**Background**

Delivery firms and rescue teams need to carry supplies to places that vans cannot reach. They want an electric quadcopter for payload delivery that travels folded in a vehicle and is made ready on site by one person.

**Goals**

- Carry 10 kg. Weigh no more than 16 kg ready to fly, and 26 kg at take-off with its load.
- Give at least 40 % more thrust than its take-off weight.
- Hover for 15 minutes fully loaded with a fifth of the charge left, and for 60 minutes without payload.
- Fold into 650 x 650 mm, no higher than 600 mm. Folding, unfolding and changing the battery take no tools.
- On the ground, leave room beneath for a hanging box 220 mm wide and 250 mm high.
- Fly home or land by itself if the control link is lost.

**Constraints**

- Diagonally opposite rotor axes are 1200 mm apart, the size class that the operators fly.
- Payloads are fixed from below by four M5 screws on a 100 mm square.
- It must stand a landing at twice its loaded weight, taken on one side of its landing gear.
- It works outdoors in rain, at up to 35 °C.
- Volume is 200 aircraft a year.
- The maker is a small aircraft builder with its own machining, sheet-metal, printing and assembly shops. Outside suppliers offer castings, forgings, extrusions, mouldings, composites, springs, rubber, surface treatment and electronics.

**Design reasoning**

I start with the weight. At 26 kg the aircraft weighs 26 x 9.81 = 255 N, so each rotor lifts 64 N in loaded hover. I set 100 N as full thrust, which gives 400/255 = 1.57 times the weight. That 100 N, far out on an arm, is also the main load on the structure.

**Rotors and battery**

With the diagonal fixed at 1200 mm, the axes stand 810 mm apart across the aircraft and 886 mm lengthwise. A 670 mm propeller leaves 140 mm between neighbouring discs. It needs 1.9 N m at 4100 rpm in loaded hover and 3.1 N m at 5200 rpm for 100 N.

Shaft power in hover is 4 x 1.9 x 429 rad/s = 3.26 kW. With about 15 % lost in motors and controllers that is 3.84 kW, or 87 A at 44.4 V with the electronics. A 560 mm propeller would fold more easily, but hover power rises as the diameter falls, here by 20 %. It would cut the loaded flight below 15 minutes.

The pack has twelve cells in series and 30 Ah. Four fifths of it lasts 24/87 h = 16.6 minutes loaded. Hover power goes with weight to the power 1.5, so at 16 kg the current falls to about 42 A, and the whole charge lasts 43 minutes. At that weight an hour would need 42 Ah. The cells weigh 5.25 kg now and would gain about 2 kg, which breaks the 16 kg limit and, at about 50 A, still falls 10 minutes short. I keep 30 Ah and put the shortfall to the buyer.

Each motor is a bought frameless outrunner, rated at 2 N m with a 3.2 N m peak, and drives its propeller directly. At 0.053 N m/A, full thrust takes 58 A against its 60 A limit. The shaft runs in two 6900 bearings with a 60 N wave spring. Thrust presses the upper outer ring against a lip in the stator post, so no glue joint carries it.

**Folding the arms without asking the latch to carry thrust**

The joint face lies 385 mm from the rotor axis, so full thrust bends it with 38.5 N m. If the arm folded upward, the latch would have to hold all of that. If it folded down, the pod would hang 422 mm below a hinge that stands 450 mm up, 28 mm off the ground, which rules out rough ground. I put an upright pin beside the tube instead. In a vertical climb only the rotor's torque acts about that pin, and 3.1 N m over 25 mm is 124 N at the latch.

The pin still has to take bending. If its two bronze bushes carried all 38.5 N m over the 14 mm between their middles, each would see 2.75 kN, or 60 MPa on its bore. The pin itself fares worse. Its ears stand 29 mm apart between their middles, so 1.33 kN at 7.5 mm bends it with 10 N m, or 470 MPa. Soft 420 yields at about 345 MPa, so the pin must be hardened, which the model does not ask for yet, and its fatigue worked out before release. Disc springs pull the pin down with 1200 N, and the resulting friction keeps a folded arm where it is put.

The arms fold through 130° in the same sense and wrap round the body. With the blades turned back along the arms, the aircraft measures about 582 x 586 mm. The hinge halves are 7075, milled and anodised.

The latch lever drops an eccentric peg into the outer half. A sliding catch stands in the peg's groove until its tab is pressed. Then a spring plunger throws the peg out and a torsion spring lifts the lever, so a latch that has not caught stands visibly open.

**Frame and arms**

The arm tubes are bought carbon, 35 mm outside with 1.5 mm walls. At the edge of the outer root clamp the moment is 100 N x 446 mm = 44.6 N m. The section modulus is 1270 mm³, so the stress is 35 MPa.

Each stub lies in two clamps, 59 mm from middle to middle, between two 3 mm plates of laser-cut 6061 that stand 42 mm apart. A single plate would have to take the clamp couple in its own bending. Two plates take it as a box, and aluminium blocks tie them together above the legs.

**Pods and blades**

The pod base is milled 6061. The motor controller lies in a closed room below the bearings, screwed to a finned cover with an O-ring. The bell's top is a twelve-vane fan that draws air through the winding.

At 1600 blades a year of two hands, moulding pays, and it gives a twisted section with repeatable weight. A 50 g blade with its centre of mass at about 0.14 m pulls 0.05 x 0.14 x 545² = 2.1 kN. I do not trust plastic alone on the pivot, so each PA6-GF30 blade is moulded round a 7075 eye.

**Battery, payload and legs in one stack**

A pack on top would push the satellite receiver and flight controller aside and raise the centre of gravity. I slide it in from behind under the frame, between two rails and two guide strips, with two sprung index plungers to hold it. The payload must not hang from the removable pack, so a 5 mm cargo plate hangs on four posts beside it. Blind M5 sockets, threaded 10 mm deep, keep payload screws out of the battery.

The legs are 18 mm carbon tubes splayed by 15°. The cargo sockets end 300 mm above the floor, where the legs are 251 mm apart inside. In the hard landing, each of the two legs on one side takes 255 N at 98 mm from its socket's mouth. That is 25 N m on a modulus of 296 mm³, or 84 MPa.

The canopy and battery case are also moulded, for their thin, drafted walls. The camera housing, one per aircraft, is printed.

**Wiring, assembly and service**

Two 12 AWG leads and a signal lead run inside each arm. They cross the hinge in a braid through two bell-mouthed liners. Loose turns give 80 mm of slack, and folding draws 57 mm. The pod's leads plug into a capacitor board in the tube's end, so once the pod is drawn off the tube and unplugged, the controller comes down with its cover.

Motors and pods are built first, then the arms with hinges and latches. The arms are laid into the lower plate's saddles, plugged into the power board, and closed in by the upper plate. Cargo plate, legs, battery and canopy follow, and the propellers go on last. The flight controller, radio, receiver, camera and antenna are bought.

**Check against the brief**

- Payload 10 kg, take-off 26 kg: met in thrust, with 400 N against 255 N; the 26 kg hangs on the next line.
- 16 kg ready to fly: I estimate about 15 kg before the two additions below; to be weighed.
- Thrust reserve of 40 %: met by calculation, at 57 %, in short bursts.
- 15 minutes loaded: 16.6 by calculation, which hangs on the assumed 15 % loss; to be tested in flight.
- 60 minutes unloaded: missed, at about 43.
- Folded size: met, at 582 x 586 x 543 mm of 650 x 650 x 600 mm.
- No tools for folding or battery: met, as catch tabs, levers and plunger knobs work by hand. Whether one person manages it all alone is to be tried.
- Box beneath: met, with 251 mm across for 220 mm and 300 mm of height for 250 mm.
- Home or landing on link loss: the flight controller has the function; to be tested.
- 1200 mm diagonal and M5 pattern: met.
- Landing at twice the weight: not shown yet. The leg tube's 84 MPa must be set against its supplier's strength, screw holes included, and the sockets, bolts and plates calculated; then the whole gear needs a drop test.
- Rain and 35 °C: to be tested, with the stator's temperature in loaded hover.
- 200 a year: the mouldings suit it; the shops' hours for the milled parts are still to be added up.

The weak spots come from my own choices and stay open. The motors run close to their limits, at 1.9 of 2 N m in loaded hover and 3.1 of 3.2 at full thrust. If the stators overheat, they must be longer, which costs weight. No sensor watches the latches, so the pilot must look. Each needs a switch that closes only when its peg is in and caught, which the catch's own position does not show, and the motors must not start until all four have closed. I still have to work out where it sits, out of the rain, how it tells a caught peg from one that is only stuck, and how its leads reach the flight controller. Each arm needs the one ahead of it to make way, so all four are first swung part of the way. With four rotors, the loss of one cannot be flown out. The aircraft must carry a parachute that fires by itself and stops the motors; it has to fit into the 1 kg or so left below 16 kg, and its lowest safe height has to be tested. Its place is still to be found: it must pull on the frame's plates and not on the canopy, open clear of the rotors and leave the satellite receiver its view. On the roof it has 92 mm of height before the folded aircraft passes 600 mm.

Both needs are missed so far: the model that follows has neither of these two additions yet, and both hold up its release. So do the hinge pin, until it is hardened and its fatigue worked out, and the buyer's answer on the flight time without payload: will 43 minutes to an empty pack do, which is 34 with a fifth of the charge left, or shall we look for cells that hold 42 Ah at today's weight?

design.py (build123d, millimetres) builds the pieces and their assembly, and ends with product, the parts list, where each made piece names the folder of its shop programs. Its other words: bodies: what moves as one, the first standing still; joins: how the copies of a body hold; joints: a tree, each at 0 in the pose drawn; stops: copies that meet at the end of a range; followers: pushed along until they touch; springs: their two ends; cables: drawn only; order: each copy with the way it comes from, and how far; show: about six seconds of the product at work; carries: the load of its use; yearly: how many are made in a year; spec: the ratings, loads, sizes and flows of such a product; drives: what moves each axis; tools: tool points with their payload; balances: it walks, flies, swims or balances. Part 1 of 4:

FILE: design.py
"""Folding cargo quadcopter. The nose points to -y; arm pieces lie along +x, outward."""
import functools
import math

from build123d import *


# ---- Layout
WHEELBASE = 1200
ARM_Z = 450  # arm axes above the floor
ARM_SHIFT = 38  # the front and the rear pair of arms meet this far from the middle
ARM_ANGLES = (-45, 45, 135, 225)  # front left, rear left, rear right, front right
HUB_ANGLES = (90, 87, 90, 87)  # where the propellers stand, from their arms
ARM_LENGTH = math.sqrt((WHEELBASE / 2) ** 2 - ARM_SHIFT**2 / 2) - ARM_SHIFT / math.sqrt(2)
TUBE_D, TUBE_WALL = 35, 1.5
SOCKET_D = TUBE_D + 0.05
LEAD = 0.5  # lead-in chamfers
BLEND, SMALL_BLEND = 6.2, 4.2  # inside corners of milled pieces keep the cutter's radius
SLIT = 1.2
DRAFT = 1
PITCH = {2: 0.4, 2.5: 0.45, 3: 0.5, 4: 0.7, 5: 0.8, 8: 1.25}
CLEAR = {2: 2.4, 2.5: 2.9, 3: 3.4, 4: 4.5, 5: 5.5}

# ---- Centre frame
PLATE_T, FRAME_GAP = 3, 42
LOWER_Z, UPPER_Z = ARM_Z - FRAME_GAP / 2 - PLATE_T, ARM_Z + FRAME_GAP / 2
LOWER_TOP, UPPER_TOP = LOWER_Z + PLATE_T, UPPER_Z + PLATE_T
PLATE_QUARTER = [(54, 136.5), (58, 145), (73.5, 145), (108, 110.5)]
PLATE_R = 3.5
NOSE_NOTCH = (80, 24)
UPPER_WINDOW, UPPER_WINDOW_X, WINDOW_R, TRIM_T = (30, 84), 55, 8, 1
CLAMP_AT = (62, 121.3)
CLAMP_W, CLAMP_T, CLAMP_SPLIT, CLAMP_SCREW_Y = 52, 10, 0.6, 22
STUB_FROM = 55
STUB_BUSH = (TUBE_D - 2 * TUBE_WALL, 29, 4)  # outside, bore, length
SEAL_W, SEAL_H, SEAL_R, SEAL_T = 46, FRAME_GAP - 1, 3, 5  # foam, squeezed by about a third by the canopy's wall
LEG_BLOCK_W, LEG_BLOCK_T, LEG_BLOCK_R = 22, 12, 1

# ---- Arm hinge; its origin is the middle of the joint face
HINGE_AT = 188
LIP, LIP_D = 2, 32  # the tubes stop on a lip
COLLAR_L, COLLAR_HALF, COLLAR_FLAT = 24, 21.5, 10
INNER_L, INNER_SLEEVE_D = 36, 38
OUTER_L, OUTER_SLEEVE_D, OUTER_COLLAR_D, OUTER_COLLAR_FROM = 46, 38.4, 41.5, 31
PINCH_HALF = 12
INNER_PINCH, INNER_LUG_Z, INNER_LUG_L = (-18, -25), -29.5, 12
OUTER_PINCH, OUTER_LUG_Z = (38.5, -22.5), -26.5
OUTER_SLIT_END, SLIT_SAW_D = 36, 50  # the slit runs out in the sleeve, which stays a closed ring
INNER_SCREW_X, OUTER_SCREW_X = -13.5, 38.5
PIVOT = (7, 25)  # upright pin beside the tube
EAR_R, EAR_Z, KNUCKLE_Z, KNUCKLE_R, RIB_Y = 7, 18, 10, 6.85, 20.5
PIN_D, PIN_HEAD_D, PIN_TOP_Z, PIN_LEAD = 6, 9, 18.5, 0.3
CROSS_PIN_D, CROSS_PIN_Z, PIN_SLOT_W, PIN_SLOT_Z, PIN_SLOT_R = 2, 15.5, 2.2, 14, 1  # a spring pin through the upper ear lies in a slot of the head, so that the hinge pin can neither turn nor rise
PIN_WASHER = (13, 3.2, 2)  # outside, bore, thickness
BUSH_D, BUSH_L, BUSH_FLANGE_D, BUSH_FLANGE_T = 8, 7, 13, 1
DISC_D, DISC_BORE, DISC_T, DISC_RISE, NESTED = 12.5, 6.2, 0.7, 0.1, 2  # two opposed nests of disc springs under the lower ear pull the pin down with 1200 N: 1.6 N m of friction
FLANGE_Z = KNUCKLE_Z + BUSH_FLANGE_T
PIN_END_Z = -EAR_Z - 2 * (NESTED * DISC_T + DISC_RISE)
UPPER_EAR_Z = FLANGE_Z + 0.3
LINER_BORE, LINER_L, LINER_FLARE, LINER_BACK, BRAID_D = 22, 9, 4, 0.2, 11  # the leads cross the joint in a braided sleeve, through two bell mouths
FOLD = 130  # wraps the arms into a 600 mm square
STOP_LAND = 3  # metal behind the edge that the folded arm stops on

# ---- Latch
LATCH_PIVOT, LATCH_OPEN, LATCH_PIN_D = (-18.5, 26), 60, 4
LATCH_LUG_W, LATCH_LUG_R, LUG_SLOT_W = 10, 4.5, 5
LIFT_WIRE, LIFT_R, LIFT_TURNS, LIFT_PITCH, LIFT_LEGS, LIFT_WOUND = 0.7, 2.6, 5, 0.75, (-12, 35), 90  # swings a free lever up, and keeps it there
LEVER_W, LEVER_TOP, LEVER_UNDER, LEVER_KNEE_X, LEVER_FOOT_X = 17, 38, 27.5, -12, 2
KICKER_X, KICKER_M, KICKER_L, KICKER_PIN_D, KICKER_STROKE = -4, 8, 16, 3.5, 1.5  # a spring plunger in the lever's knee throws an uncaught peg out with 14 to 9 N, against 7 N of drag at most
KICKER_GAP, KICKER_SPARE = 0.3, 0.1  # its body above the collar, and the stroke that is left, when the latch is shut
FORK_END, FORK_ROOF, FORK_R = -9.5, 34, 2.6
BAR_W, BAR_L, BAR_UNDER, BAR_TOP, BAR_HOLE_Y = 32, 14, 32, 39.5, 11.5
GRIP_X, GRIP_L, GRIP_W, GRIP_DEEP = 16, 20, 5, 0.8
PEG_X, PEG_HOLE_D, PEG_SHANK_D, PEG_THROW = 40.5, 7, 6, 0.25  # eccentric peg under the lever's cross bar
PEG_SCREW_Z, PEG_WAIST_D, PEG_WAIST_W, PEG_SLOT = 35, 5, 3.5, (1, 1.2)
PEG_SEAT_Z, PEG_LAND_Z, PEG_TIP_Z, PEG_TIP_D, PEG_GROOVE_D, PEG_GROOVE_W = 31, 23.5, 19.5, 3.6, 5, 2
KEEPER_FROM, KEEPER_HALF, KEEPER_TOP, LEVER_STEP_X = 35, 16, 27.3, 33
CATCH_T, CATCH_TAB_Y, CATCH_TAB_H, CATCH_SCREW_Y, CATCH_PLAY = 1.5, -18.5, 12.5, 10.5, 0.2  # a sliding catch on the keeper stands in the peg's groove until its tab is pressed
CATCH_WINDOW_D, CATCH_TRAVEL = 7.6, 1.2
CATCH_SHOULDER = (3.5, 1.6)  # across, long
CATCH_SPRING_D, CATCH_WIRE, CATCH_SPRING_L, CATCH_SPRING_FREE, CATCH_SPRING_Z = 4, 0.5, 8, 10, 18.5  # 4 to 7 N

# ---- Motor pod; its origin lies on the rotor axis, at the height of the arm's axis
POD_D, POD_BOTTOM, POD_TOP = 75, -12, 9
POD_ROOM_D, DECK_UNDER, DECK_FLOOR = 64, 3.4, 1.2  # room for the motor controller, shut off from the bearings
POD_MOUTH, POD_SOCKET_END, POD_SOCKET_FLOOR, POD_SOCKET_D = -86.5, -42, -46, 41
WAY_W, WAY_H, WAY_Z = 20, 12, -1.7  # the cable way passes an XT60 plug
WIRE_12, WIRE_8, SIGNAL_D, FINE_D, COAX_D = 4.2, 6.3, 2.6, 1, 1.8
LANES = [(WIRE_12, 2.5, -1.5), (WIRE_12, -2.5, -1.5), (SIGNAL_D, 0, 2.5)]  # an arm's leads at the hinge: diameter, across, up
POD_LANES = [(WIRE_12, 5.5, -1.5), (WIRE_12, -5.5, -1.5), (SIGNAL_D, 0, -1.5)]  # and in the pod's cable way
POD_BUSH_L = 13
COAX_BUSH, PHASE_BUSH = (5, 3.4, 9), (5.5, 3.5, 6.2)  # outside, bore, length
POD_PAD_HALF, POD_PAD_TOP = 8, 21.6
POD_EAR_Y, POD_EAR_Z, POD_EAR_L, POD_RIB_Y = 26, 7, 9, 21.5
POD_SCREW_X, POD_SCREW_Y, POD_SEAT_Z = (-82, -64), 22.4, 6.2
GROOVE_X, GROOVE_W, GROOVE_R, GROOVE_HALF_ANGLE = (-77.5, -59.5), 8, 19.7, 35
SAW_D = 40  # the grooves, the slit and the lamp's brow run out at this diameter
POD_SLIT_END = (-59, 36)
BROW_Z, BROW_W, BROW_DEEP = 3.4, 2, 2
INLET_W, INLET_R, INLET_ANGLES = 26, 29, (0, 115, -115)  # notches in the deck let cooling air in under the bell
INLET_Z = BROW_Z + BROW_W
LAMP_Z, LAMP_D, LAMP_SINK_D = -2.5, 5, 8
DIMPLE_D, DIMPLE_DEEP, DIMPLE_Z, DIMPLE_ANGLE = 3, 1.5, 5.5, 33
COVER_T, COVER_SPIGOT_H, COVER_SCREW_R, COVER_SCREW_ANGLE = 2, 4.1, 34.75, 35
DOWEL_D, DOWEL_L, DOWEL_OUT, POST_DOWEL_R = 2, 10, 1.8, 16.5  # a dowel clocks the post and the stator
COVER_DOWEL_L, COVER_DOWEL_OUT, COVER_DOWEL_R, COVER_DOWEL_ANGLES = 16, 8, 34.5, (90, -80)  # two, unevenly spaced, guide the cover for 3 mm before the phase contacts meet
ORING_BORE, ORING_CORD, ORING_GROOVE_W, ORING_GROOVE_D = 61, 1.5, 2, 61.6
FIN_D, FIN_H, FIN_SLOT_W, FIN_PITCH, FIN_SLOTS, COVER_LUG_D = 56, 6, 3, 4.5, 11, 5  # under the cover
ESC_D, BOARD_T, ESC_BOSS_D, ESC_BOSS_H = 62, 1.6, 6, 0.8  # the motor controller is screwed down solid on bosses
ESC_SCREW_PLACES = [(26.5, 90), (26.5, -90), (27.5, 18), (27.5, -18), (27.5, 146)]  # radius, angle; four stand round the MOSFETs
PAD_T, PAD_HALF = 1, [(4, 22), (16, 22), (22.5, 15)]  # a gap filler of 30 Shore 00 and 5 W/m K under the MOSFETs, which the bosses let be squeezed by a fifth
ESC_Z = POD_BOTTOM + COVER_SPIGOT_H + ESC_BOSS_H
PHASE_R, PHASE_ANGLES, PHASE_PIN_D, PHASE_PIN_Z = 23.5, (-36, 0, 36), 3.5, -3.5
PHASE_SOCKET, PHASE_TAIL = (5, 7, 6), (3, 1.4)  # outside, length, depth of its bore; its tail in the board
PHASE_BOSS = (5.5, 1)  # across, high: each pin is moulded into a boss of the stator's terminal ring
ESC_FEED_AT, ESC_SIGNAL_AT, ESC_LAMP_AT = (-25, 6.5), (-18, 0), (24.5, 15.5)
FEED_RELIEF, PHASE_RELIEF = (9, 1.5), (8, 1)  # across, deep: room in the cover under the solder joints of the supply leads and the phase sockets

# ---- The controller's capacitors lie in the end of the arm tube
BANK_X, BANK_Z, BANK_L, BANK_W = -161, -6.6, 100, 24  # the board, in the pod's frame; its plug stands 14 mm clear of the pod's socket
BANK_PLUG_X, BANK_FEED_AT, LEAD_HOLE_D, BANK_SCREW_X, BANK_SIGNAL_Y = 37, (-45, 4), 3, (30, -32), 8.2
CARRIER_D, CARRIER_BORE, CARRIER_FLANGE_T, CARRIER_COLLAR_L, CARRIER_RING_L, CARRIER_L = 31.5, 28, 1.5, 24, 4, 171

# ---- Outrunner motor, inside
BEARING_BORE, BEARING_D, BEARING_W, BEARING_RACE_D = 10, 22, 6, 13.8  # 6900
POST_SPIGOT_D, POST_SPIGOT_H, POST_SEAT_DEEP, POST_FLANGE_D, POST_D, POST_TOP, POST_LIP = 26, 1.3, 1.5, 41, 30, 35, 1.5
POST_SCREW_R, RING_SHOULDER_D = 16.75, 19.5
STATOR_D, STATOR_Z, STATOR_H, SLOTS, POLES = 62, 15, 18, 24, 28
YOKE_D, TOOTH_W, SHOE_W, SHOE_T, COIL_W, COIL_HEAD = 41, 2.6, 6.2, 1.4, 5.4, 3
AIR_GAP, MAGNET_T, MAGNET_W, RING_D = 0.5, 2, 5.8, 71
PRELOAD_SPRING, DECK_BORE_D = (21.8, 17, 1.5), 16  # outside, bore, fitted height; it presses both bearings up against the post's lip, as the thrust does
LOWER_BEARING_Z, UPPER_BEARING_Z = POD_TOP - POST_SEAT_DEEP + PRELOAD_SPRING[2], POST_TOP - POST_LIP - BEARING_W
SPACER_L = UPPER_BEARING_Z - LOWER_BEARING_Z - BEARING_W
SHAFT_COLLAR_D, WASHER_D, WASHER_T = 13, 13.5, 1.5
BELL_FROM, BELL_CEILING, BELL_WEB, BELL_RIM, BELL_BOSS, BELL_BOSS_D = 10.5, 37, 41, 41.8, 45, 38
BELL_RIM_D, BELL_GROOVE_Z, BELL_GROOVE_W = 69, 36.5, 3
VANES, VANE_T, FAN_FROM, FAN_TO = 12, 2, 20, 33.8  # the bell's top is a radial fan, which draws about 3 litres a second through the winding
PORT_SAW_D, PORT_SAW_R = 20, 41.5  # its ports are sawn into the rim's groove
MARKS, MARK_R, MARK_D, MARK_L, MARK_DEEP = 18, 30.5, 4, 7, 0.4  # shallow recesses in the web

# ---- Propeller, 670 mm: 64 N at 4100 rpm and 1.9 N m, 100 N at 5200 rpm and 3.1 N m
BLADE_PIVOT, HUB_W = 30, 24
YOKE_UNDER, YOKE_TOP, ROOT_T, SHIM_T, HUB_PLATE_T = 42.5, 49.5, 8, 0.5, 3.5
DRAG_RING, DRAG_GROOVE, DRAG_GAP = (14, 2), (2.5, 1.3), 0.3  # an O-ring, squeezed by a fifth, presses each blade root with 120 N
HUB_PLATE_Z = YOKE_TOP + DRAG_GAP + ROOT_T + 2 * SHIM_T
HUB_TOP, BLADE_Z = HUB_PLATE_Z + HUB_PLATE_T, HUB_PLATE_Z - SHIM_T - ROOT_T / 2
PILLAR_FROM, PILLAR_TO, PILLAR_R = 10, 18.5, 1
HUB_SCREWS = [(sx * 14.2, sy * 5.5) for sx in (1, -1) for sy in (1, -1)]
HUB_RIB, HUB_SPOT_D, HUB_SPOT_DEEP = (21, 11, 1.2), 8, 0.5
ROOT_R, ROOT_L, BLADE_BUSH_D, BUSH_SEAT, HEAD_SEAT = 11, 16, 10, 1.5, 0.8
EYE_R, EYE_BORE, EYE_PIN_X, EYE_PIN_D, EYE_NOSE_R = 8, 10.1, 7.5, 2, 2.5  # a metal eye is moulded into each root; a pin of the mould clocks it
TANG_L, TANG_R, TANG_Z, TANG_T, TANG_KEY_X, TANG_KEY_D = 26.5, 5.5, -0.9, 3, (15, 25), 6  # its tang reaches into the neck, where the plastic keys through it
NECK_MARK_X, NECK_MARK_D, NECK_MARK_Z = 20, 4, 3.3
GATE_FLAT_X = -10.7  # a flat on the root's end takes the gate
EDGE_T, CONE_FROM, CONING = 1, 19, 1.5  # the blades rise outward, so that the tips clear the latch by 14 mm and their pull takes off most of the thrust's bending
BLADE_ROWS = [  # from the pivot, leading edge, trailing edge, thickness, pitch angle, rise, share of aerofoil
    (10, 10.4, 10.4, 7.4, 0, 0, 0), (19, 10.4, 10.4, 7.2, 0, 0, 0), (29, 11, 13, 6.4, 5, 0, 0.4), (42, 12.5, 21, 5.2, 12, 0, 0.8),
    (58, 14, 34, 4.5, 16, 0, 1), (76, 15, 43, 4.4, 16.5, 0, 1), (96, 15, 40, 4.3, 15.5, 0, 1), (120, 15, 33, 4.1, 14, 0, 1),
    (150, 14.5, 26, 3.8, 12.5, 0, 1), (185, 14, 21, 3.5, 11.5, 0, 1), (220, 13.5, 17, 3.2, 10.5, 0, 1), (250, 13, 14.5, 2.9, 9.5, 0, 1),
    (272, 12.5, 13, 2.6, 9, 0, 1), (286, 12.2, 12.5, 2.5, 8.5, 0, 1), (295, 11.5, 12.2, 2.4, 8.5, -0.5, 1), (301, 8.5, 12, 2.3, 8.5, -2.5, 1),
    (305, 2, 12, 2.2, 8.5, -5.5, 1)]

# ---- Canopy; its origin is the middle of its rim
CANOPY_WALL = 2.5
NOSE_Y = 140
CANOPY_QUARTER, CANOPY_R = [(75.5, 150), (112.5, 113)], 8
NOSE_HALF, NOSE_FLARE = 45, 5  # nose and tail are set back between the corners
PANEL_HALF, PANEL_DEEP = 79, 1  # and so are the flanks, a little
ROOF = [(28, 81.5), (120, 61.5)]  # across, height: the edge of the spine, the eaves
GUTTER_X, GUTTER_DEEP = 48, 1.1
ROOF_EDGE_R = 2.5
RECESS_X, RECESS_W, RECESS_L, RECESS_DEEP = 67, 32, 176, 6
RIBS, RIB_PITCH, RIB_W, RIB_H, RIB_L = 6, 4.4, 3.2, 0.6, 138
CROSS_RIB_AT, CROSS_RIB = (6, -66), (14, 5, 1.6)  # in the front end of each recess
CANOPY_SCREWS = [(sx * 73, sy * 77) for sx in (1, -1) for sy in (1, -1)]
POCKET_D, CANOPY_POST_H = 9, 12
NOTCH_D = 37

# ---- Nose camera and antenna
CAMERA_Z, CAMERA_L, CAMERA_WALL, CAMERA_TAPER = 465.5, 29, 2, 4
CAMERA_QUARTER, CAMERA_R, CAMERA_STEP_R = [(22, 17.5), (26, 15.5), (44, 14.5)], 8, 5  # the middle stands a step higher
CAMERA_SCREW_X, LENS_D, MODULE_EAR_X, MODULE_Z = 31, 14, 14, 8
CAMERA_BOSS_Z, CAMERA_BOSS_D, CAMERA_BOSS_L = 23, 8, 7
CAMERA_LEAD_X, CAMERA_LEAD_D = (-12, 8), 1.8
ANTENNA_AT, ANTENNA_Y, BRACKET_T, BRACKET_D, BRACKET_H = 145.5, 29.5, 12, 41, 12
MAST_D, MAST_TOP, MAST_BOTTOM = 14, 26, -21
BRACKET_PINCH_Z, BRACKET_LUG_HALF = -23.5, 6
RADOME_D, RADOME_H, WHIP_D, WHIP_TIP_D, WHIP_L = 23, 67, 7.5, 4.5, 106
RADOME_OVAL, RADOME_OVAL_Z = (10, 5, 0.7), 39  # long, wide, deep

# ---- Landing gear; a leg's frame has its origin on the skid's axis and z along the leg
SKID_X, SKID_L, LEG_Y, SPLAY = 210, 360, 58, 15
LEG_D, LEG_WALL, LEG_FROM, LEG_TO = 18, 1.5, 11, 407
SLEEVE_D, SLEEVE_L, SLEEVE_EDGE, SLEEVE_BORE = 40, 102, 3.5, 17.4
SKID_Z = SLEEVE_D / 2
TEE_D, TEE_L, TEE_H, TEE_SCREW_Z, TEE_BOSS_D, TEE_BOSS_X = 22.5, 32, 39, 32, 7, 12.4
LEG_SOCKET_HALF, LEG_SOCKET_W, LEG_SOCKET_MOUTH, LEG_COLLAR_H = 12, 26, 379, 7
LEG_SCREW_Z, LEG_SIDE_SCREW_Z = (391, 402), 396
LEG_SOCKET_INNER, LEDGE_Z, HANGER_X, LEG_BOLT_X = 87, 403, 90.5, 103.5

# ---- Battery and cargo plate
CARGO_Z, CARGO_T, CARGO_W, CARGO_L = 309, 5, 200, 208
CARGO_HOLES = [(sx * 50, sy * 50) for sx in (1, -1) for sy in (1, -1)]  # 4 x M5 on a 100 mm square
CARGO_SOCKET_D, CARGO_HEAD_D, CARGO_SOCKET_L, CARGO_THREAD_L = 10, 13, 14, 10  # blind, so that no screw can reach the battery
CARGO_WINDOWS = [(0, 0, 76, 76), (0, 75, 130, 30), (0, -75, 130, 30), (62, 0, 26, 70), (-62, 0, 26, 70)]
BOX_Z = CARGO_Z + CARGO_T
BOX_W, BOX_FRONT, BOX_REAR, BOX_H, BOX_WALL, BOX_R, BOX_FOOT_R = 171, -123, 146, 107.5, 3, 8, 4.5
BOX_RIB_X, BOX_RIB_W, BOX_RIB_H, BOX_RIB_FROM = 70, 5, 1.2, 14
SHORT_RIB_X, SHORT_RIB_FROM = -47, 37  # beside the front cover
LID_T, LID_LEDGE = 2, 1.5
LID_FLANGE_X, LID_FLANGE_H, LID_FLANGE_L, LID_RELIEF = 81.9, 11, 240, 2  # its long edges are bent down and bonded to the walls; sealant fills the reliefs too
VENT_AT, VENT_M, VENT_PITCH, VENT_L, VENT_AF, VENT_H, VENT_NUT_H = (52, 88), 16, 1.5, 8, 19, 7, 4  # the case breathes through the rear wall, and a gassing cell blows off there
RAIL_W, RAIL_H, RAIL_SCREW_Y = 12, 5, (-95, 0, 80)
LOCK_Y, LOCK_Z, LOCK_BLOCK_L, LOCK_BLOCK_H, LOCK_M = 95, 325, 14, 18, 8  # two sprung index plungers keep the battery in
LOCK_PIN_D, LOCK_STROKE, LOCK_AF, LOCK_HEX_H, LOCK_KNOB_D, LOCK_KNOB_H = 5, 5, 10, 4, 18, 8
SEAT_D, SEAT_HEAD_D, SEAT_L, SEAT_BORE, SEAT_DEEP = 9, 11, 6, 5.6, 5  # closed seats in the case, in which the pins stand with play
GUIDE_W, GUIDE_T, GUIDE_FRONT, GUIDE_REAR, GUIDE_RAMP, GUIDE_TOE_H = 13.6, 3.2, -135, 146, 1.5, 8  # strips over the pack, whose toes stop it
GUIDE_LAND_L, GUIDE_LAND_H = 8, 0.8  # the slot is 1.3 higher than the pack; a land over its front wall holds the plug to 0.5
GUIDE_SCREW_Y = (-127.5, -40, 40, 127.5)
HANDLE_Z, HANDLE_SPAN, HANDLE_D, HANDLE_OUT, HANDLE_BEND, HANDLE_WASHER = 62, 96, 10, 35, 12, (12, 4.3, 1)  # on the rear wall
BUTTON_AT, BUTTON = (-45, 99), (30, 12, 1)  # power button and charge gauge
HANGER_D = 8
HANGER_L = LEDGE_Z + LEAD - BOX_Z - RAIL_H
FRONT_COVER_AT, FRONT_COVER, FRONT_COVER_WALL, FRONT_COVER_ROOF, FRONT_COVER_R, FRONT_COVER_EDGE = (14, 380), (84, 56, 11.4), 3, 2, 7, 2
EAR_D, EAR_T = 10, 3
GASKET_T, EAR_FOOT_D, EAR_FOOT_H = 2, 8, 1.4  # feet under the ears stop the cover when its closed-cell gasket is squeezed by 30 %
COVER_EARS = [(sx * 46.5, sy * 13) for sx in (1, -1) for sy in (1, -1)]
BMS, BMS_PAD_T = (70, 42, 10), 1
CELLS, CELL_W, CELL_L, CELL_T, CELL_Y = 12, 148, 222, 7.75, 23.5
PACKING_H, PACKING_SQUEEZE, WEDGE_T, CELL_BLOCK_T, WEDGE_Y, WEDGE_X, CELL_BLOCK_X = 88, 0.5, 25, 10, 50, 22, 69  # firm foam locates the cells on all sides
DOCK_X, DOCK_Z, DOCK_W, DOCK_H, DOCK_PINS, DOCK_PIN_D = -44, 410.5, 24, 17, 12, 6  # battery connector, its inside
PLUG_FLANGE_T, PLUG_L, PLUG_NOSE, DOCK_GAP = 2.3, 12, (23, 15, 9), 1  # the live half is the nose, with its contacts sunk in it
SHROUD_W, SHROUD_L, SHROUD_PLAY, DOCK_SIGNALS, DOCK_SIGNAL_Z = 28, 13, 0.5, 4, 5.2
LEAD_BUSH, DATA_BUSH = (9, WIRE_8, PLATE_T), (5, SIGNAL_D, PLATE_T)  # outside, bore, length
DOCK_Y, DOCK_SCREW_X = BOX_FRONT - PLUG_FLANGE_T - DOCK_GAP - SHROUD_L / 2, 15.5

# ---- Avionics
PDB_W, PDB_L, PDB_POST_H = 104, 76, 8
PDB_SCREWS = [(sx * 47, sy * 14) for sx in (1, -1) for sy in (1, -1)]
PDB_Z = LOWER_TOP + PDB_POST_H
XT60_AT, XT60, XT60_PITCH, XT60_PIN_Y, XT60_HOLE_D = (27, 35), (16, 26, 8.4), 7.2, 25, 2.7
XT60_SOCKET_L, XT60_NOSE = 10.6, (13.4, 7.4, 5.8)  # the socket's body, and its nose inside the plug
FEED_AT, FEED_HOLE_D, SIGNAL_AT, LINK_X = (9.5, -28), 5.2, (43, 34), 45
DAMPERS = [(sx * 28, sy * 28) for sx in (1, -1) for sy in (1, -1)]
DAMPER_D, DAMPER_H, DAMPER_NECK_D, DAMPER_LIP, DAMPER_WALL = 11, 9, 5.5, (8, 1.2), 1  # 20 Hz under the controller, well below the rotors' 54 to 87
TRAY, TRAY_T = 68, 2
CONTROLLER, RADIO, RADIO_Y, RECEIVER_D, RECEIVER_H, RECEIVER_Y = (44, 62, 16), (44, 50, 16), -92, 46, 20, 108
UNIT_SCREW_Y, SEALING_WASHER, RECEIVER_SPACER = 15, (7, 3.2, 0.5), (8, 3.2, 8)

X, Y, Z = Vector(1, 0, 0), Vector(0, 1, 0), Vector(0, 0, 1)
ON = (Align.CENTER, Align.CENTER, Align.MIN)
ARMS = [Pos(0, math.copysign(ARM_SHIFT, a if a < 180 else -a), ARM_Z) * Rot(0, 0, a) for a in ARM_ANGLES]
HINGES = [arm * Pos(HINGE_AT, 0, 0) for arm in ARMS]
PODS = [arm * Pos(ARM_LENGTH, 0, 0) for arm in ARMS]
HUBS = [pod * Rot(0, 0, a) for pod, a in zip(PODS, HUB_ANGLES)]
SIDES = [Rot(0, 0, 0), Rot(0, 0, 180)]
STATIONS = [side * Pos(0, y, 0) for side in SIDES for y in (-LEG_Y, LEG_Y)]
LEG_FRAME = Pos(SKID_X, 0, SKID_Z) * Rot(0, -SPLAY, 0)
LEGS = [station * LEG_FRAME for station in STATIONS]


# ---- Helpers
def tan(degrees):
    return math.tan(math.radians(degrees))


def polar(r, degrees):
    return r * math.cos(math.radians(degrees)), r * math.sin(math.radians(degrees))


def circle_of(r, count, start=0):
    return [polar(r, start + 360 * k / count) for k in range(count)]


def spot(place, *point):
    """A point of a placed frame, in the frame that holds it."""
    return (place * Pos(*point)).position


def way(place, direction):
    return spot(place, *direction) - place.position


def facing(at, direction):
    """A place whose z points along the direction."""
    return Plane(origin=at, z_dir=direction).location


def all_round(quarter):
    """A closed outline from its corners in the first quadrant, listed clockwise."""
    half = [*quarter, *((x, -y) for x, y in reversed(quarter))]
    return [*half, *((-x, -y) for x, y in half)][::-1]


def inside_corners(sketch):
    face = sketch.faces()[0]
    return [v for v in face.vertices() if sum(face.is_inside(Vector(v) + Vector(*p)) for p in circle_of(0.05, 36, 1)) > 19]


def nearest(sketch, *points):
    return [sketch.vertices().sort_by_distance(Vector(*p))[0] for p in points]


def hole(at, along, d, depth, **more):
    """A hole from its mouth inward; more: tap and tap_depth, ream, countersink."""
    return {"at": Vector(at), "along": Vector(along), "d": d, "depth": depth, **more}


def tapped(at, along, size, length, through=False):
    pitch = PITCH[size]
    return hole(at, along, round(size - pitch, 2), length + (0 if through else 2 * pitch), tap=size, tap_depth=length, through=through)


def cut_holes(*groups):
    """Cuts the holes from the piece that is being built; threads stand at their major diameter."""
    for h in (h for group in groups for h in group):
        with Locations(facing(h["at"], h["along"])):
            Cylinder(h["d"] / 2, h["depth"], align=ON, mode=Mode.SUBTRACT)
            if "tap" in h:
                Cylinder(h["tap"] / 2, h["tap_depth"], align=ON, mode=Mode.SUBTRACT)
            if "countersink" in h:
                Cone(h["countersink"] / 2, h["d"] / 2, (h["countersink"] - h["d"]) / 2, align=ON, mode=Mode.SUBTRACT)


def section(*profiles):
    """The half section of a turned piece, from its (radius, z) corners."""
    with BuildSketch(Plane.XZ) as sketch:
        Polygon(*(p for profile in profiles for p in profile), align=None)
    return sketch.sketch


def on_axis(profile):
    """Closes an outer profile along the axis."""
    return [(0, profile[-1][1]), (0, profile[0][1])]


def bore_of(d, z0, z1, lead=0.3):
    """A bore from z1 down to z0, with a lead-in at each end."""
    return [(d / 2 + lead, z1), (d / 2, z1 - lead), (d / 2, z0 + lead), (d / 2 + lead, z0)]


def rod_of(d, z0, z1, lead=0.3):
    return [(d / 2 - lead, z0), (d / 2, z0 + lead), (d / 2, z1 - lead), (d / 2 - lead, z1)]


# ---- Centre frame
CLAMP_SCREWS = [(x, sy * CLAMP_SCREW_Y) for x in CLAMP_AT for sy in (1, -1)]
ROOT_BOLTS = [tuple(spot(arm, x, y, 0))[:2] for arm in ARMS for x, y in CLAMP_SCREWS]
LEG_BOLTS = [tuple(spot(station, x, 0, 0))[:2] for x in (LEG_BOLT_X, HANGER_X) for station in STATIONS]
DOCK_SCREWS = [(DOCK_X + s * DOCK_SCREW_X, DOCK_Y) for s in (1, -1)]
RADIO_SCREWS, RECEIVER_SCREWS = ([(0, y + s * UNIT_SCREW_Y) for s in (1, -1)] for y in (RADIO_Y, RECEIVER_Y))
GUIDE_X, GUIDE_RELIEF_Y = max(ROOT_BOLTS, key=lambda p: (round(p[1]), p[0]))  # a guide lies round the head of the rearmost saddle screw
GUIDE_SCREWS = [(s * GUIDE_X, y) for s in (1, -1) for y in GUIDE_SCREW_Y]
FRAME_HOLES = [hole((x, y, PLATE_T), -Z, CLEAR[4], PLATE_T, through=True) for x, y in ROOT_BOLTS + LEG_BOLTS]
ROOT_KEYS = [tuple(spot(arm, CLAMP_AT[0], 0, 0))[:2] for arm in ARMS]  # a screw from below keeps each arm from turning or sliding
DOCK_LEADS = [(DOCK_X + s * DOCK_PINS / 2, DOCK_Y + 3) for s in (1, -1)]
DATA_LEAD = (DOCK_X + 26, DOCK_Y + 1)
LOWER_HOLES = [hole((x, y, PLATE_T), -Z, d, PLATE_T, through=True)
               for points, d in ((PDB_SCREWS + DOCK_SCREWS + ROOT_KEYS + GUIDE_SCREWS, CLEAR[3]), (DOCK_LEADS, LEAD_BUSH[0]), ([DATA_LEAD], DATA_BUSH[0])) for x, y in points]
UPPER_HOLES = [hole((x, y, PLATE_T), -Z, d, PLATE_T, through=True) for points, d in ((CANOPY_SCREWS + RADIO_SCREWS + RECEIVER_SCREWS, CLEAR[3]), (DAMPERS, DAMPER_NECK_D)) for x, y in points]


def make_lower_plate():
    with BuildPart() as plate:
        with BuildSketch() as outline:
            Polygon(*all_round(PLATE_QUARTER), align=None)
            fillet(outline.vertices(), PLATE_R)
        extrude(amount=PLATE_T)
        cut_holes(FRAME_HOLES, LOWER_HOLES)
    return plate.part


def make_upper_plate():
    with BuildPart() as plate:
        with BuildSketch() as outline:
            Polygon(*all_round(PLATE_QUARTER), align=None)
            with Locations((0, -PLATE_QUARTER[0][1])):
                Rectangle(*NOSE_NOTCH, mode=Mode.SUBTRACT)
            fillet(outline.vertices(), PLATE_R)
            with GridLocations(2 * UPPER_WINDOW_X, 0, 2, 1):
                RectangleRounded(*UPPER_WINDOW, WINDOW_R, mode=Mode.SUBTRACT)
        extrude(amount=PLATE_T)
        cut_holes(FRAME_HOLES, UPPER_HOLES)
    return plate.part


CLAMP_H = (FRAME_GAP - CLAMP_SPLIT) / 2
SADDLE_HOLES = [tapped((0, s * CLAMP_SCREW_Y, -FRAME_GAP / 2), Z, 4, CLAMP_H, through=True) for s in (1, -1)]
KEY_HOLE = [tapped((0, 0, -FRAME_GAP / 2), Z, 3, 4, through=True)]
CAP_HOLES = [hole((0, s * CLAMP_SCREW_Y, FRAME_GAP / 2), -Z, CLEAR[4], CLAMP_H, through=True) for s in (1, -1)]


def clamp_half(side):
    with BuildSketch(Plane.YZ) as sketch:
        with Locations((0, side * (CLAMP_SPLIT + CLAMP_H) / 2)):
            Rectangle(CLAMP_W, CLAMP_H)
        Circle(TUBE_D / 2, mode=Mode.SUBTRACT)
        chamfer(sketch.vertices(), LEAD)
    return sketch.sketch


def make_root_saddle():
    with BuildPart() as saddle:
        extrude(clamp_half(-1), CLAMP_T / 2, both=True)
        cut_holes(SADDLE_HOLES, KEY_HOLE)
    return saddle.part


def make_root_cap():
    with BuildPart() as cap:
        extrude(clamp_half(1), CLAMP_T / 2, both=True)
        cut_holes(CAP_HOLES)
    return cap.part


BLOCK_X = (HANGER_X + LEG_BOLT_X) / 2
BLOCK_HOLES = [hole((x - BLOCK_X, 0, FRAME_GAP), -Z, CLEAR[4], FRAME_GAP, through=True) for x in (HANGER_X, LEG_BOLT_X)]


def make_leg_block():
    """Ties the two plates together over a leg, so that both take its moment."""
    with BuildPart() as block:
        Box(LEG_BLOCK_W, LEG_BLOCK_T, FRAME_GAP, align=ON)
        fillet(block.edges().filter_by(Axis.Z), LEG_BLOCK_R)
        cut_holes(BLOCK_HOLES)
    return block.part


def make_arm_seal():
    with BuildPart() as seal:
        with BuildSketch():
            RectangleRounded(SEAL_W, SEAL_H, SEAL_R)
            Circle(TUBE_D / 2, mode=Mode.SUBTRACT)
        extrude(amount=SEAL_T)
    return seal.part


# ---- Tubes of roll-wrapped carbon fibre, ground outside to h9
STUB_L = HINGE_AT - LIP - STUB_FROM
TUBE_FROM = HINGE_AT + LIP
TUBE_L = round(ARM_LENGTH + POD_SOCKET_FLOOR - CARRIER_FLANGE_T - TUBE_FROM, 1)
LEG_L = LEG_TO - LEG_FROM
SKID_TUBE_L = SKID_L - 6


def wall_hole(x, outward, d, tube_d=TUBE_D):
    return hole(X * x + outward * tube_d / 2, -outward, d, TUBE_WALL + 1, through=True)


STUB_HOLES = [wall_hole(CLAMP_AT[0] - STUB_FROM, -Z, 3.1), *(wall_hole(HINGE_AT + INNER_SCREW_X - STUB_FROM, Y * s, 3.1) for s in (1, -1))]
COAX_HOLE = [wall_hole(ANTENNA_AT - STUB_FROM, Y, COAX_BUSH[0])]
TUBE_HOLES = [*(wall_hole(OUTER_SCREW_X - LIP, Y * s, 3.1) for s in (1, -1)), wall_hole(ARM_LENGTH + POD_SCREW_X[1] - TUBE_FROM, Z, 3.1)]
LEG_HOLES = [hole((TEE_SCREW_Z - LEG_FROM, 0, -LEG_D / 2), Z, 3.1, LEG_D, through=True), *(wall_hole(z - LEG_FROM, -Z, 3.1, LEG_D) for z in LEG_SCREW_Z),
             *(wall_hole(LEG_SIDE_SCREW_Z - LEG_FROM, Y * s, 3.1, LEG_D) for s in (1, -1))]


def tube(d, wall, length, *holes):
    with BuildPart() as piece:
        with BuildSketch(Plane.YZ):
            Circle(d / 2)
            Circle(d / 2 - wall, mode=Mode.SUBTRACT)
        extrude(amount=length)
        cut_holes(*holes)
    return piece.part


def make_arm_stub():
    return tube(TUBE_D, TUBE_WALL, STUB_L, STUB_HOLES)


def make_antenna_stub():
    return tube(TUBE_D, TUBE_WALL, STUB_L, STUB_HOLES, COAX_HOLE)


def make_arm_tube():
    return tube(TUBE_D, TUBE_WALL, TUBE_L, TUBE_HOLES)


def make_leg():
    return tube(LEG_D, LEG_WALL, LEG_L, LEG_HOLES)


def make_skid_tube():
    return tube(LEG_D, LEG_WALL, SKID_TUBE_L)


# ---- Arm hinge
def pinch(at, half, size, seat):
    """A screw across a slit, from -y: the seat of its head, its clearance hole and its thread."""
    x, z = at
    return [hole((x, -half - 4, z), Y, seat, 4.5, flat=True), hole((x, -half, z), Y, CLEAR[size], half), tapped((x, 0, z), Y, size, half + 2, through=True)]


INNER_BORE = [hole((-INNER_L, 0, 0), X, SOCKET_D, INNER_L - LIP, countersink=SOCKET_D + 2 * LEAD)]
INNER_LIP, OUTER_LIP = ([hole((0, 0, 0), X * s, LIP_D, LIP, through=True, countersink=LIP_D + 2 * LEAD)] for s in (-1, 1))  # the leads pass through here, in their liners
INNER_PIVOT = [hole((*PIVOT, EAR_Z), -Z, PIN_HEAD_D, EAR_Z - UPPER_EAR_Z, ream=True, through=True, countersink=PIN_HEAD_D + 0.6),
               hole((*PIVOT, -FLANGE_Z), -Z, PIN_D, EAR_Z - FLANGE_Z, ream=True, through=True)]
CROSS_PIN_HOLE = [hole((PIVOT[0], PIVOT[1] + EAR_R, CROSS_PIN_Z), -Y, CROSS_PIN_D, 2 * EAR_R, through=True)]
INNER_PINCH_HOLES = pinch(INNER_PINCH, PINCH_HALF, 4, 7.5)
LATCH_LUG_HOLE = [hole((LATCH_PIVOT[0], -LATCH_LUG_W / 2, LATCH_PIVOT[1]), Y, LATCH_PIN_D + 0.15, LATCH_LUG_W, through=True)]
INNER_SCREW_HOLES = [tapped((INNER_SCREW_X, s * COLLAR_HALF, 0), Y * -s, 3, 4.5, through=True) for s in (1, -1)]


def make_inner_hinge():
    ear_y = PIVOT[1] + EAR_R
    with BuildPart() as half:
        with BuildSketch(Plane.YZ) as collar:
            Polygon(*all_round([(PINCH_HALF, COLLAR_HALF), (COLLAR_HALF, COLLAR_FLAT)]), align=None)
            Rectangle(2 * PINCH_HALF, -INNER_LUG_Z, align=(Align.CENTER, Align.MAX))
            Rectangle(ear_y, 2 * EAR_Z, align=(Align.MIN, Align.CENTER))
            with Locations((PINCH_HALF, -EAR_Z)):
                Rectangle(EAR_Z, EAR_Z, align=(Align.MIN, Align.MAX), mode=Mode.SUBTRACT)
            fillet(inside_corners(collar.sketch_local), BLEND)
        extrude(amount=-COLLAR_L)
        with BuildSketch() as flank:
            Polygon((-STOP_LAND, ear_y), (-2 * COLLAR_L, ear_y + 1), (-2 * COLLAR_L, COLLAR_HALF), (-7.5, COLLAR_HALF), align=None)
            fillet(nearest(flank, (-7.5, COLLAR_HALF)), SMALL_BLEND)
        extrude(amount=COLLAR_HALF, both=True, mode=Mode.SUBTRACT)
        with BuildSketch(Plane.XZ):
            Polygon((INNER_LUG_L - COLLAR_L, INNER_LUG_Z), (0, INNER_LUG_Z), (0, -COLLAR_HALF - 1), align=None)
        extrude(amount=COLLAR_HALF, both=True, mode=Mode.SUBTRACT)
        with BuildSketch(Plane.YZ):
            Circle(INNER_SLEEVE_D / 2)
        extrude(amount=-INNER_L)
        for under, top in ((UPPER_EAR_Z, EAR_Z), (-EAR_Z, -FLANGE_Z)):
            with BuildSketch(Plane.XY.offset(under)):
                with Locations(PIVOT):
                    Circle(EAR_R)
                    Rectangle(PIVOT[0], 2 * EAR_R, align=(Align.MAX, Align.CENTER))
            extrude(amount=top - under)
        with BuildSketch(Plane.XZ):
            with Locations(LATCH_PIVOT):
                Circle(LATCH_LUG_R)
                Rectangle(2 * LATCH_LUG_R, LATCH_PIVOT[1] - COLLAR_HALF, align=(Align.CENTER, Align.MAX))
        extrude(amount=LATCH_LUG_W / 2, both=True)
        with Locations((LATCH_PIVOT[0], 0, COLLAR_HALF)):
            Box(COLLAR_L, LUG_SLOT_W, COLLAR_HALF, align=ON, mode=Mode.SUBTRACT)
        cut_holes(INNER_BORE, INNER_LIP, INNER_PIVOT, CROSS_PIN_HOLE, INNER_PINCH_HOLES, LATCH_LUG_HOLE, INNER_SCREW_HOLES)
        Box(2 * INNER_L, SLIT, -INNER_LUG_Z, align=(Align.CENTER, Align.CENTER, Align.MAX), mode=Mode.SUBTRACT)
    return half.part


OUTER_BORE = [hole((OUTER_L, 0, 0), -X, SOCKET_D, OUTER_L - LIP, countersink=SOCKET_D + 2 * LEAD)]
KNUCKLE_HOLE = [hole((*PIVOT, KNUCKLE_Z), -Z, BUSH_D, 2 * KNUCKLE_Z, ream=True, through=True, countersink=BUSH_D + 0.6)]

PEG_HOLE = [hole((PEG_X, 0, KEEPER_TOP), -Z, PEG_HOLE_D, 11, ream=True, through=True, countersink=PEG_HOLE_D + 0.6)]
OUTER_PINCH_HOLES = pinch(OUTER_PINCH, PINCH_HALF, 3, 6)
OUTER_SCREW_HOLES = [tapped((OUTER_SCREW_X, s * RIB_Y, 0), Y * -s, 3, 3.5, through=True) for s in (1, -1)]
SLIT_TOP = 1 - LIP_D / 2
CATCH_THREADS = [tapped((PEG_X, s * CATCH_SCREW_Y, KEEPER_TOP), -Z, 2.5, 4) for s in (1, -1)]
CATCH_SPRING_SEAT = [hole((PEG_X, -KEEPER_HALF, CATCH_SPRING_Z), Y, CATCH_SPRING_D + 0.2, KEEPER_HALF + CATCH_TAB_Y + CATCH_SPRING_L, flat=True)]


def outer_section(d, *lugs):
    """The outer half across the tube: a disc, the knuckle's rib, and lugs as (half width, height)."""
    with BuildSketch() as sketch:
        Circle(d / 2)
        Rectangle(PIVOT[1] + 2 * EAR_R, 2 * KNUCKLE_Z, align=(Align.MIN, Align.CENTER))
        for half, z in lugs:
            Rectangle(2 * half, abs(z), align=(Align.CENTER, Align.MIN if z > 0 else Align.MAX))
        fillet(inside_corners(sketch.sketch_local), BLEND)
    return sketch.sketch


def make_outer_hinge():
    heel = 180 - FOLD + math.degrees((PIVOT[0] - KNUCKLE_R) / EAR_R)  # this flat lands on the inner half at full fold
    touch = Vector(PIVOT) + Vector(polar(KNUCKLE_R, heel))
    foot = (touch.X + (touch.Y - RIB_Y) * tan(heel), RIB_Y)
    lug = (PINCH_HALF, OUTER_LUG_Z)
    with BuildPart() as half:
        extrude(Plane.YZ * outer_section(OUTER_SLEEVE_D), OUTER_COLLAR_FROM)
        extrude(Plane.YZ.offset(OUTER_COLLAR_FROM) * outer_section(OUTER_COLLAR_D, lug), OUTER_L - OUTER_COLLAR_FROM)
        with BuildSketch(Plane.YZ.offset(KEEPER_FROM)) as keeper:
            Polygon((-KEEPER_HALF, 0), (RIB_Y + 1.5, 0), (RIB_Y + 1.5, KNUCKLE_Z), (KEEPER_HALF, KNUCKLE_Z + 8), (KEEPER_HALF, KEEPER_TOP), (-KEEPER_HALF, KEEPER_TOP), align=None)
            Circle(OUTER_COLLAR_D / 2)
            fillet([v for v in inside_corners(keeper.sketch_local) if v.Y > 1], BLEND)
            fillet(keeper.vertices().group_by(Axis.Y)[-1], 1.5)
        extrude(amount=OUTER_L - KEEPER_FROM)
        with BuildSketch() as plan:
            Polygon((0, -RIB_Y), (OUTER_L, -RIB_Y), (OUTER_L, RIB_Y), foot, touch, PIVOT, (PIVOT[0] - KNUCKLE_R, PIVOT[1]), (0, RIB_Y - 1), align=None)
            with Locations(PIVOT):
                Circle(KNUCKLE_R)
            fillet(nearest(plan, foot), SMALL_BLEND)
        extrude(amount=OUTER_L, both=True, mode=Mode.INTERSECT)
        cut_holes(OUTER_BORE, OUTER_LIP, KNUCKLE_HOLE, PEG_HOLE, OUTER_PINCH_HOLES, OUTER_SCREW_HOLES, CATCH_THREADS, CATCH_SPRING_SEAT)
        with BuildSketch(Plane.XZ):
            with Locations((OUTER_SLIT_END + SLIT_SAW_D / 2, SLIT_TOP - SLIT_SAW_D / 2)):
                SlotCenterToCenter(SLIT_SAW_D, SLIT_SAW_D)
        extrude(amount=SLIT / 2, both=True, mode=Mode.SUBTRACT)
    return half.part


PIN_R, PIN_HEAD_R = (PIN_D - 0.04) / 2, (PIN_HEAD_D - 0.04) / 2
PIN_PROFILE = [(PIN_R - PIN_LEAD, PIN_END_Z), (PIN_R, PIN_END_Z + PIN_LEAD), (PIN_R, FLANGE_Z), (PIN_HEAD_R, FLANGE_Z), (PIN_HEAD_R, PIN_TOP_Z - LEAD), (PIN_HEAD_R - LEAD, PIN_TOP_Z)]
PIN_THREAD = [tapped((0, 0, PIN_END_Z), Z, 3, 7)]


def make_hinge_pin():
    """Its head bears on the upper bush. The screw clamps the washer solid on its end, so that its length sets the springs, and nothing turns on the screw."""
    with BuildPart() as pin:
        revolve(section(PIN_PROFILE, on_axis(PIN_PROFILE)))
        with BuildSketch(Plane.XZ):
            with Locations((0, PIN_SLOT_Z)):
                RectangleRounded(PIN_SLOT_W, PIN_HEAD_D, PIN_SLOT_R, align=(Align.CENTER, Align.MIN))
        extrude(amount=PIN_HEAD_D / 2, both=True, mode=Mode.SUBTRACT)
        cut_holes(PIN_THREAD)
    return pin.part


def make_hinge_washer():
    return ring(*PIN_WASHER)


def make_cable_liner():
    with BuildPart() as liner:
        Cylinder((LIP_D - 0.2) / 2, LINER_L, align=ON)
        Hole(LINER_BORE / 2)
        fillet(liner.edges().filter_by(GeomType.CIRCLE).sort_by(SortBy.RADIUS)[:2], LINER_FLARE)
    return liner.part


BUSH_R = (BUSH_D + 0.04) / 2
BUSH_PROFILE = [(BUSH_R - 0.3, -BUSH_L), (BUSH_R, 0.3 - BUSH_L), (BUSH_R, 0), (BUSH_FLANGE_D / 2 - 0.3, 0), (BUSH_FLANGE_D / 2, 0.3), (BUSH_FLANGE_D / 2, BUSH_FLANGE_T)]


def make_hinge_bush():
    with BuildPart() as bush:
        revolve(section(BUSH_PROFILE, bore_of(PIN_D, -BUSH_L, BUSH_FLANGE_T, 0.2)))
    return bush.part


# ---- Latch
LEVER_PIVOT = [hole((LATCH_PIVOT[0], -LEVER_W / 2, LATCH_PIVOT[1]), Y, LATCH_PIN_D, LEVER_W, through=True)]
LEVER_PEG_HOLE = [hole((PEG_X, PEG_THROW, PEG_SEAT_Z), Z, PEG_SHANK_D, BAR_TOP - PEG_SEAT_Z, ream=True, through=True)]
PEG_SCREW_HOLE = [tapped((PEG_X + BAR_L / 2, PEG_THROW, PEG_SCREW_Z), -X, 3, 4.5, through=True)]
BAR_THREADS = [{**tapped((PEG_X, s * BAR_HOLE_Y, BAR_TOP), -Z, 2, BAR_TOP - BAR_UNDER, through=True), "countersink": 4.5} for s in (1, -1)]
KICKER_THREAD = [tapped((KICKER_X, 0, LEVER_TOP), -Z, KICKER_M, LEVER_TOP - COLLAR_HALF, through=True)]


def make_latch_lever():
    lift = LATCH_PIVOT[1] - COLLAR_HALF
    heel = [Vector(LATCH_PIVOT) + Vector(polar(lift, 270 - LATCH_OPEN)) + Vector(polar(t, 180 - LATCH_OPEN)) for t in (4, 1)]  # lands on the collar when open
    tip = PEG_X + BAR_L / 2
    with BuildPart() as lever:
        with BuildSketch(Plane.XZ) as side:
            Polygon(*heel, Vector(LATCH_PIVOT) + Vector(polar(lift - 0.1, 270 - LATCH_OPEN / 2)), (LATCH_PIVOT[0] + 1, COLLAR_HALF), (LEVER_FOOT_X, COLLAR_HALF), (LEVER_FOOT_X, LEVER_UNDER),
                    (LEVER_STEP_X, LEVER_UNDER), (LEVER_STEP_X, PEG_SEAT_Z), (tip, PEG_SEAT_Z), (tip, LEVER_TOP), (LEVER_KNEE_X, LEVER_TOP), align=None)
            fillet(nearest(side, (LEVER_KNEE_X, LEVER_TOP)), 3)
        extrude(amount=LEVER_W / 2, both=True)
        with BuildSketch(Plane.XY.offset(BAR_UNDER)) as bar:
            with Locations((PEG_X, 0)):
                RectangleRounded(BAR_L, BAR_W, 4.5)
        extrude(amount=BAR_TOP - BAR_UNDER)
        with BuildSketch(Plane.XY.offset(BAR_UNDER)) as web:
            Rectangle(PEG_X, LEVER_W, align=(Align.MIN, Align.CENTER))
            add(bar.sketch_local)
            fillet(inside_corners(web.sketch_local), 2.6)
        extrude(amount=LEVER_TOP - BAR_UNDER)
        with BuildSketch(Plane.XY.offset(FORK_ROOF)):
            with Locations((FORK_END, 0)):
                RectangleRounded(COLLAR_L, LATCH_LUG_W + 0.2, FORK_R, align=(Align.MAX, Align.CENTER))
        extrude(amount=COLLAR_HALF - FORK_ROOF, mode=Mode.SUBTRACT)
        with BuildSketch(Plane.XY.offset(LEVER_TOP)):
            with Locations((GRIP_X, 0)):
                SlotOverall(GRIP_L, GRIP_W)
        extrude(amount=-GRIP_DEEP, mode=Mode.SUBTRACT)
        cut_holes(LEVER_PIVOT, LEVER_PEG_HOLE, PEG_SCREW_HOLE, BAR_THREADS, KICKER_THREAD)
    return lever.part


PEG_R, PEG_SHANK_R = (PEG_HOLE_D - 0.14) / 2, (PEG_SHANK_D - 0.04) / 2
PEG_NOSE = [(PEG_TIP_D / 2, PEG_TIP_Z - PEG_SEAT_Z), (PEG_R, PEG_LAND_Z - PEG_SEAT_Z), (PEG_R, 0)]
PEG_TOP, PEG_WAIST_Z, PEG_GROOVE_Z = BAR_TOP - PEG_SEAT_Z - 0.2, PEG_SCREW_Z - PEG_SEAT_Z - PEG_WAIST_W / 2, KEEPER_TOP - CATCH_PLAY - PEG_SEAT_Z
PEG_SHANK = [(PEG_SHANK_R, 0), (PEG_SHANK_R, PEG_TOP - 0.4), (PEG_SHANK_R - 0.4, PEG_TOP)]


def make_latch_peg():
    """Locks the arm open; its nose pushes the catch aside, which then drops into its square groove. It is turned by its slot until the joint has no play, and kept by a set screw in its waist."""
    shank = Pos(0, PEG_THROW, 0)
    with BuildPart() as peg:
        revolve(section(PEG_NOSE, on_axis(PEG_NOSE)))
        revolve(shank * section(PEG_SHANK, on_axis(PEG_SHANK)), Axis(shank.position, Z))
        with BuildSketch(Plane.XY.offset(PEG_GROOVE_Z)):
            Circle(PEG_HOLE_D)
            Circle(PEG_GROOVE_D / 2, mode=Mode.SUBTRACT)
        extrude(amount=PEG_GROOVE_W, mode=Mode.SUBTRACT)
        with BuildSketch(Plane(shank).offset(PEG_WAIST_Z)):
            Circle(PEG_SHANK_D)
            Circle(PEG_WAIST_D / 2, mode=Mode.SUBTRACT)
        extrude(amount=PEG_WAIST_W, mode=Mode.SUBTRACT)
        with BuildSketch(Plane(shank).offset(PEG_TOP)):
            Rectangle(2 * PEG_SHANK_D, PEG_SLOT[0])
        extrude(amount=-PEG_SLOT[1], mode=Mode.SUBTRACT)
    return peg.part


CATCH_W, CATCH_BEND_Y = OUTER_L - KEEPER_FROM, CATCH_TAB_Y + CATCH_T


def catch_flat(to_y):
    """The catch's face, from its far end to this y: the peg's window, and a slot for each screw."""
    with BuildSketch() as sketch:
        with Locations((0, KEEPER_HALF - 1)):
            Rectangle(CATCH_W, KEEPER_HALF - 1 - to_y, align=(Align.CENTER, Align.MAX))
        fillet(sketch.vertices().group_by(Axis.Y)[-1], 2)
        with Locations((0, -CATCH_TRAVEL)):
            Circle(CATCH_WINDOW_D / 2, mode=Mode.SUBTRACT)
        with Locations(*((0, s * CATCH_SCREW_Y - CATCH_TRAVEL / 2) for s in (1, -1))):
            SlotOverall(CATCH_SHOULDER[0] + CATCH_TRAVEL, CATCH_SHOULDER[0] + 0.2, rotation=90, mode=Mode.SUBTRACT)
    return sketch.sketch


def make_latch_catch():
    with BuildPart() as catch:
        extrude(catch_flat(CATCH_BEND_Y), CATCH_T)
        with BuildSketch(Plane.YZ):
            with Locations((CATCH_BEND_Y, -CATCH_T)):
                Circle(2 * CATCH_T)
                Circle(CATCH_T, mode=Mode.SUBTRACT)
                Rectangle(2 * CATCH_T, 2 * CATCH_T, align=(Align.MAX, Align.MIN), mode=Mode.INTERSECT)
            with Locations((CATCH_TAB_Y, -CATCH_T)):
                Rectangle(CATCH_T, CATCH_TAB_H - CATCH_T, align=(Align.MAX, Align.MAX))
        extrude(amount=CATCH_W / 2, both=True)
    return catch.part


def make_catch_spring():
    return ring(CATCH_SPRING_D, CATCH_SPRING_D - 2 * CATCH_WIRE, CATCH_SPRING_L)


LIFT_SWEEP = 360 * LIFT_TURNS + 180 + LIFT_LEGS[0] - LIFT_LEGS[1]
LIFT_W = LIFT_PITCH * LIFT_SWEEP / 360
LIFT_ROOTS = [Vector(*polar(LIFT_R, a + s * 90), s * LIFT_W / 2) for a, s in zip(LIFT_LEGS, (-1, 1))]
LIFT_TIPS = [root + Vector(polar((z - LATCH_PIVOT[1] - root.Y) / math.sin(math.radians(a)), a))
             for root, a, z in zip(LIFT_ROOTS, LIFT_LEGS, (COLLAR_HALF + LIFT_WIRE / 2, FORK_ROOF - LIFT_WIRE / 2))]
LIFT_FRAME = Pos(LATCH_PIVOT[0], 0, LATCH_PIVOT[1]) * Rot(90, 0, 0)


def make_lever_spring():
    """Lies round the latch pin; one leg bears on the collar, the other under the roof of the lever's fork."""
    with BuildPart() as spring:
        Cylinder(LIFT_R + LIFT_WIRE / 2 + 0.02, LIFT_W + LIFT_WIRE + 0.04)
        Hole(LIFT_R - LIFT_WIRE / 2 - 0.02)
        for root, tip in zip(LIFT_ROOTS, LIFT_TIPS):
            with Locations(facing(root, tip - root)):
                Cylinder(LIFT_WIRE / 2, (tip - root).length, align=ON)
    return spring.part


# ---- Motor pod
POD_BORE = [hole((POD_MOUTH, 0, 0), X, SOCKET_D, POD_SOCKET_FLOOR - POD_MOUTH, countersink=SOCKET_D + 2 * LEAD)]
POD_WAY_L = 16
POD_SCREWS = [(x, s * POD_SCREW_Y) for x in POD_SCREW_X for s in (1, -1)]
POD_SEATS = [hole((x, y, POD_SEAT_Z + 6), -Z, 6, 6, flat=True) for x, y in POD_SCREWS]
POD_CLEARANCES = [hole((x, y, POD_SEAT_Z), -Z, CLEAR[3], POD_SEAT_Z) for x, y in POD_SCREWS]
POD_THREADS = [tapped((x, y, 0), -Z, 3, POD_EAR_Z + 1, through=True) for x, y in POD_SCREWS]
POD_KEY = [tapped((POD_SCREW_X[1], 0, POD_PAD_TOP), -Z, 3, 4.5, through=True)]
POST_SCREWS, COVER_SCREWS = circle_of(POST_SCREW_R, 4, 45), all_round([polar(COVER_SCREW_R, COVER_SCREW_ANGLE)])
POST_DOWEL, COVER_DOWELS = (-POST_DOWEL_R, 0), [polar(COVER_DOWEL_R, a) for a in COVER_DOWEL_ANGLES]
PHASES = [polar(PHASE_R, a) for a in PHASE_ANGLES]
DECK_T = POD_TOP - DECK_UNDER
DECK_SEAT = [hole((0, 0, POD_TOP), -Z, POST_SPIGOT_D, POST_SEAT_DEEP, countersink=POST_SPIGOT_D + 0.6), hole((0, 0, POD_TOP), -Z, DECK_BORE_D, DECK_T - DECK_FLOOR)]
POD_DOWEL_HOLES = [hole((*POST_DOWEL, POD_TOP), -Z, DOWEL_D + 0.1, DOWEL_OUT + 1), *(hole((x, y, POD_BOTTOM), Z, DOWEL_D, COVER_DOWEL_L - COVER_DOWEL_OUT + 2, ream=True) for x, y in COVER_DOWELS)]
DIMPLES = [hole((*polar(POD_D / 2, s * DIMPLE_ANGLE), DIMPLE_Z), (*polar(-1, s * DIMPLE_ANGLE), 0), DIMPLE_D, DIMPLE_DEEP) for s in (1, -1)]
DECK_HOLES = [hole((x, y, POD_TOP), -Z, CLEAR[3], DECK_T, through=True) for x, y in POST_SCREWS]
PHASE_HOLES = [hole((x, y, POD_TOP), -Z, PHASE_BUSH[0], DECK_T, through=True) for x, y in PHASES]
POD_ROOM = [hole((0, 0, POD_BOTTOM), Z, POD_ROOM_D, DECK_UNDER - POD_BOTTOM, countersink=POD_ROOM_D + 2 * LEAD)]
COVER_THREADS = [tapped((x, y, POD_BOTTOM), Z, 2.5, 7) for x, y in COVER_SCREWS]
LAMP_HOLE = [hole((POD_D / 2, 0, LAMP_Z), -X, LAMP_D, 6, through=True, countersink=LAMP_SINK_D)]
GROOVE_PATH_R = GROOVE_R + SAW_D / 2
BROW_X = POD_D / 2 - BROW_DEEP + SAW_D / 2
BROW_HALF = 4


def air_inlets():
    with BuildSketch() as inlets:
        with Locations(*(Rot(0, 0, a) * Pos(INLET_R, 0, 0) for a in INLET_ANGLES)):
            RectangleRounded(POD_D / 2 - INLET_R + 2 * SMALL_BLEND, INLET_W, SMALL_BLEND, align=(Align.MIN, Align.CENTER))
    return inlets.sketch
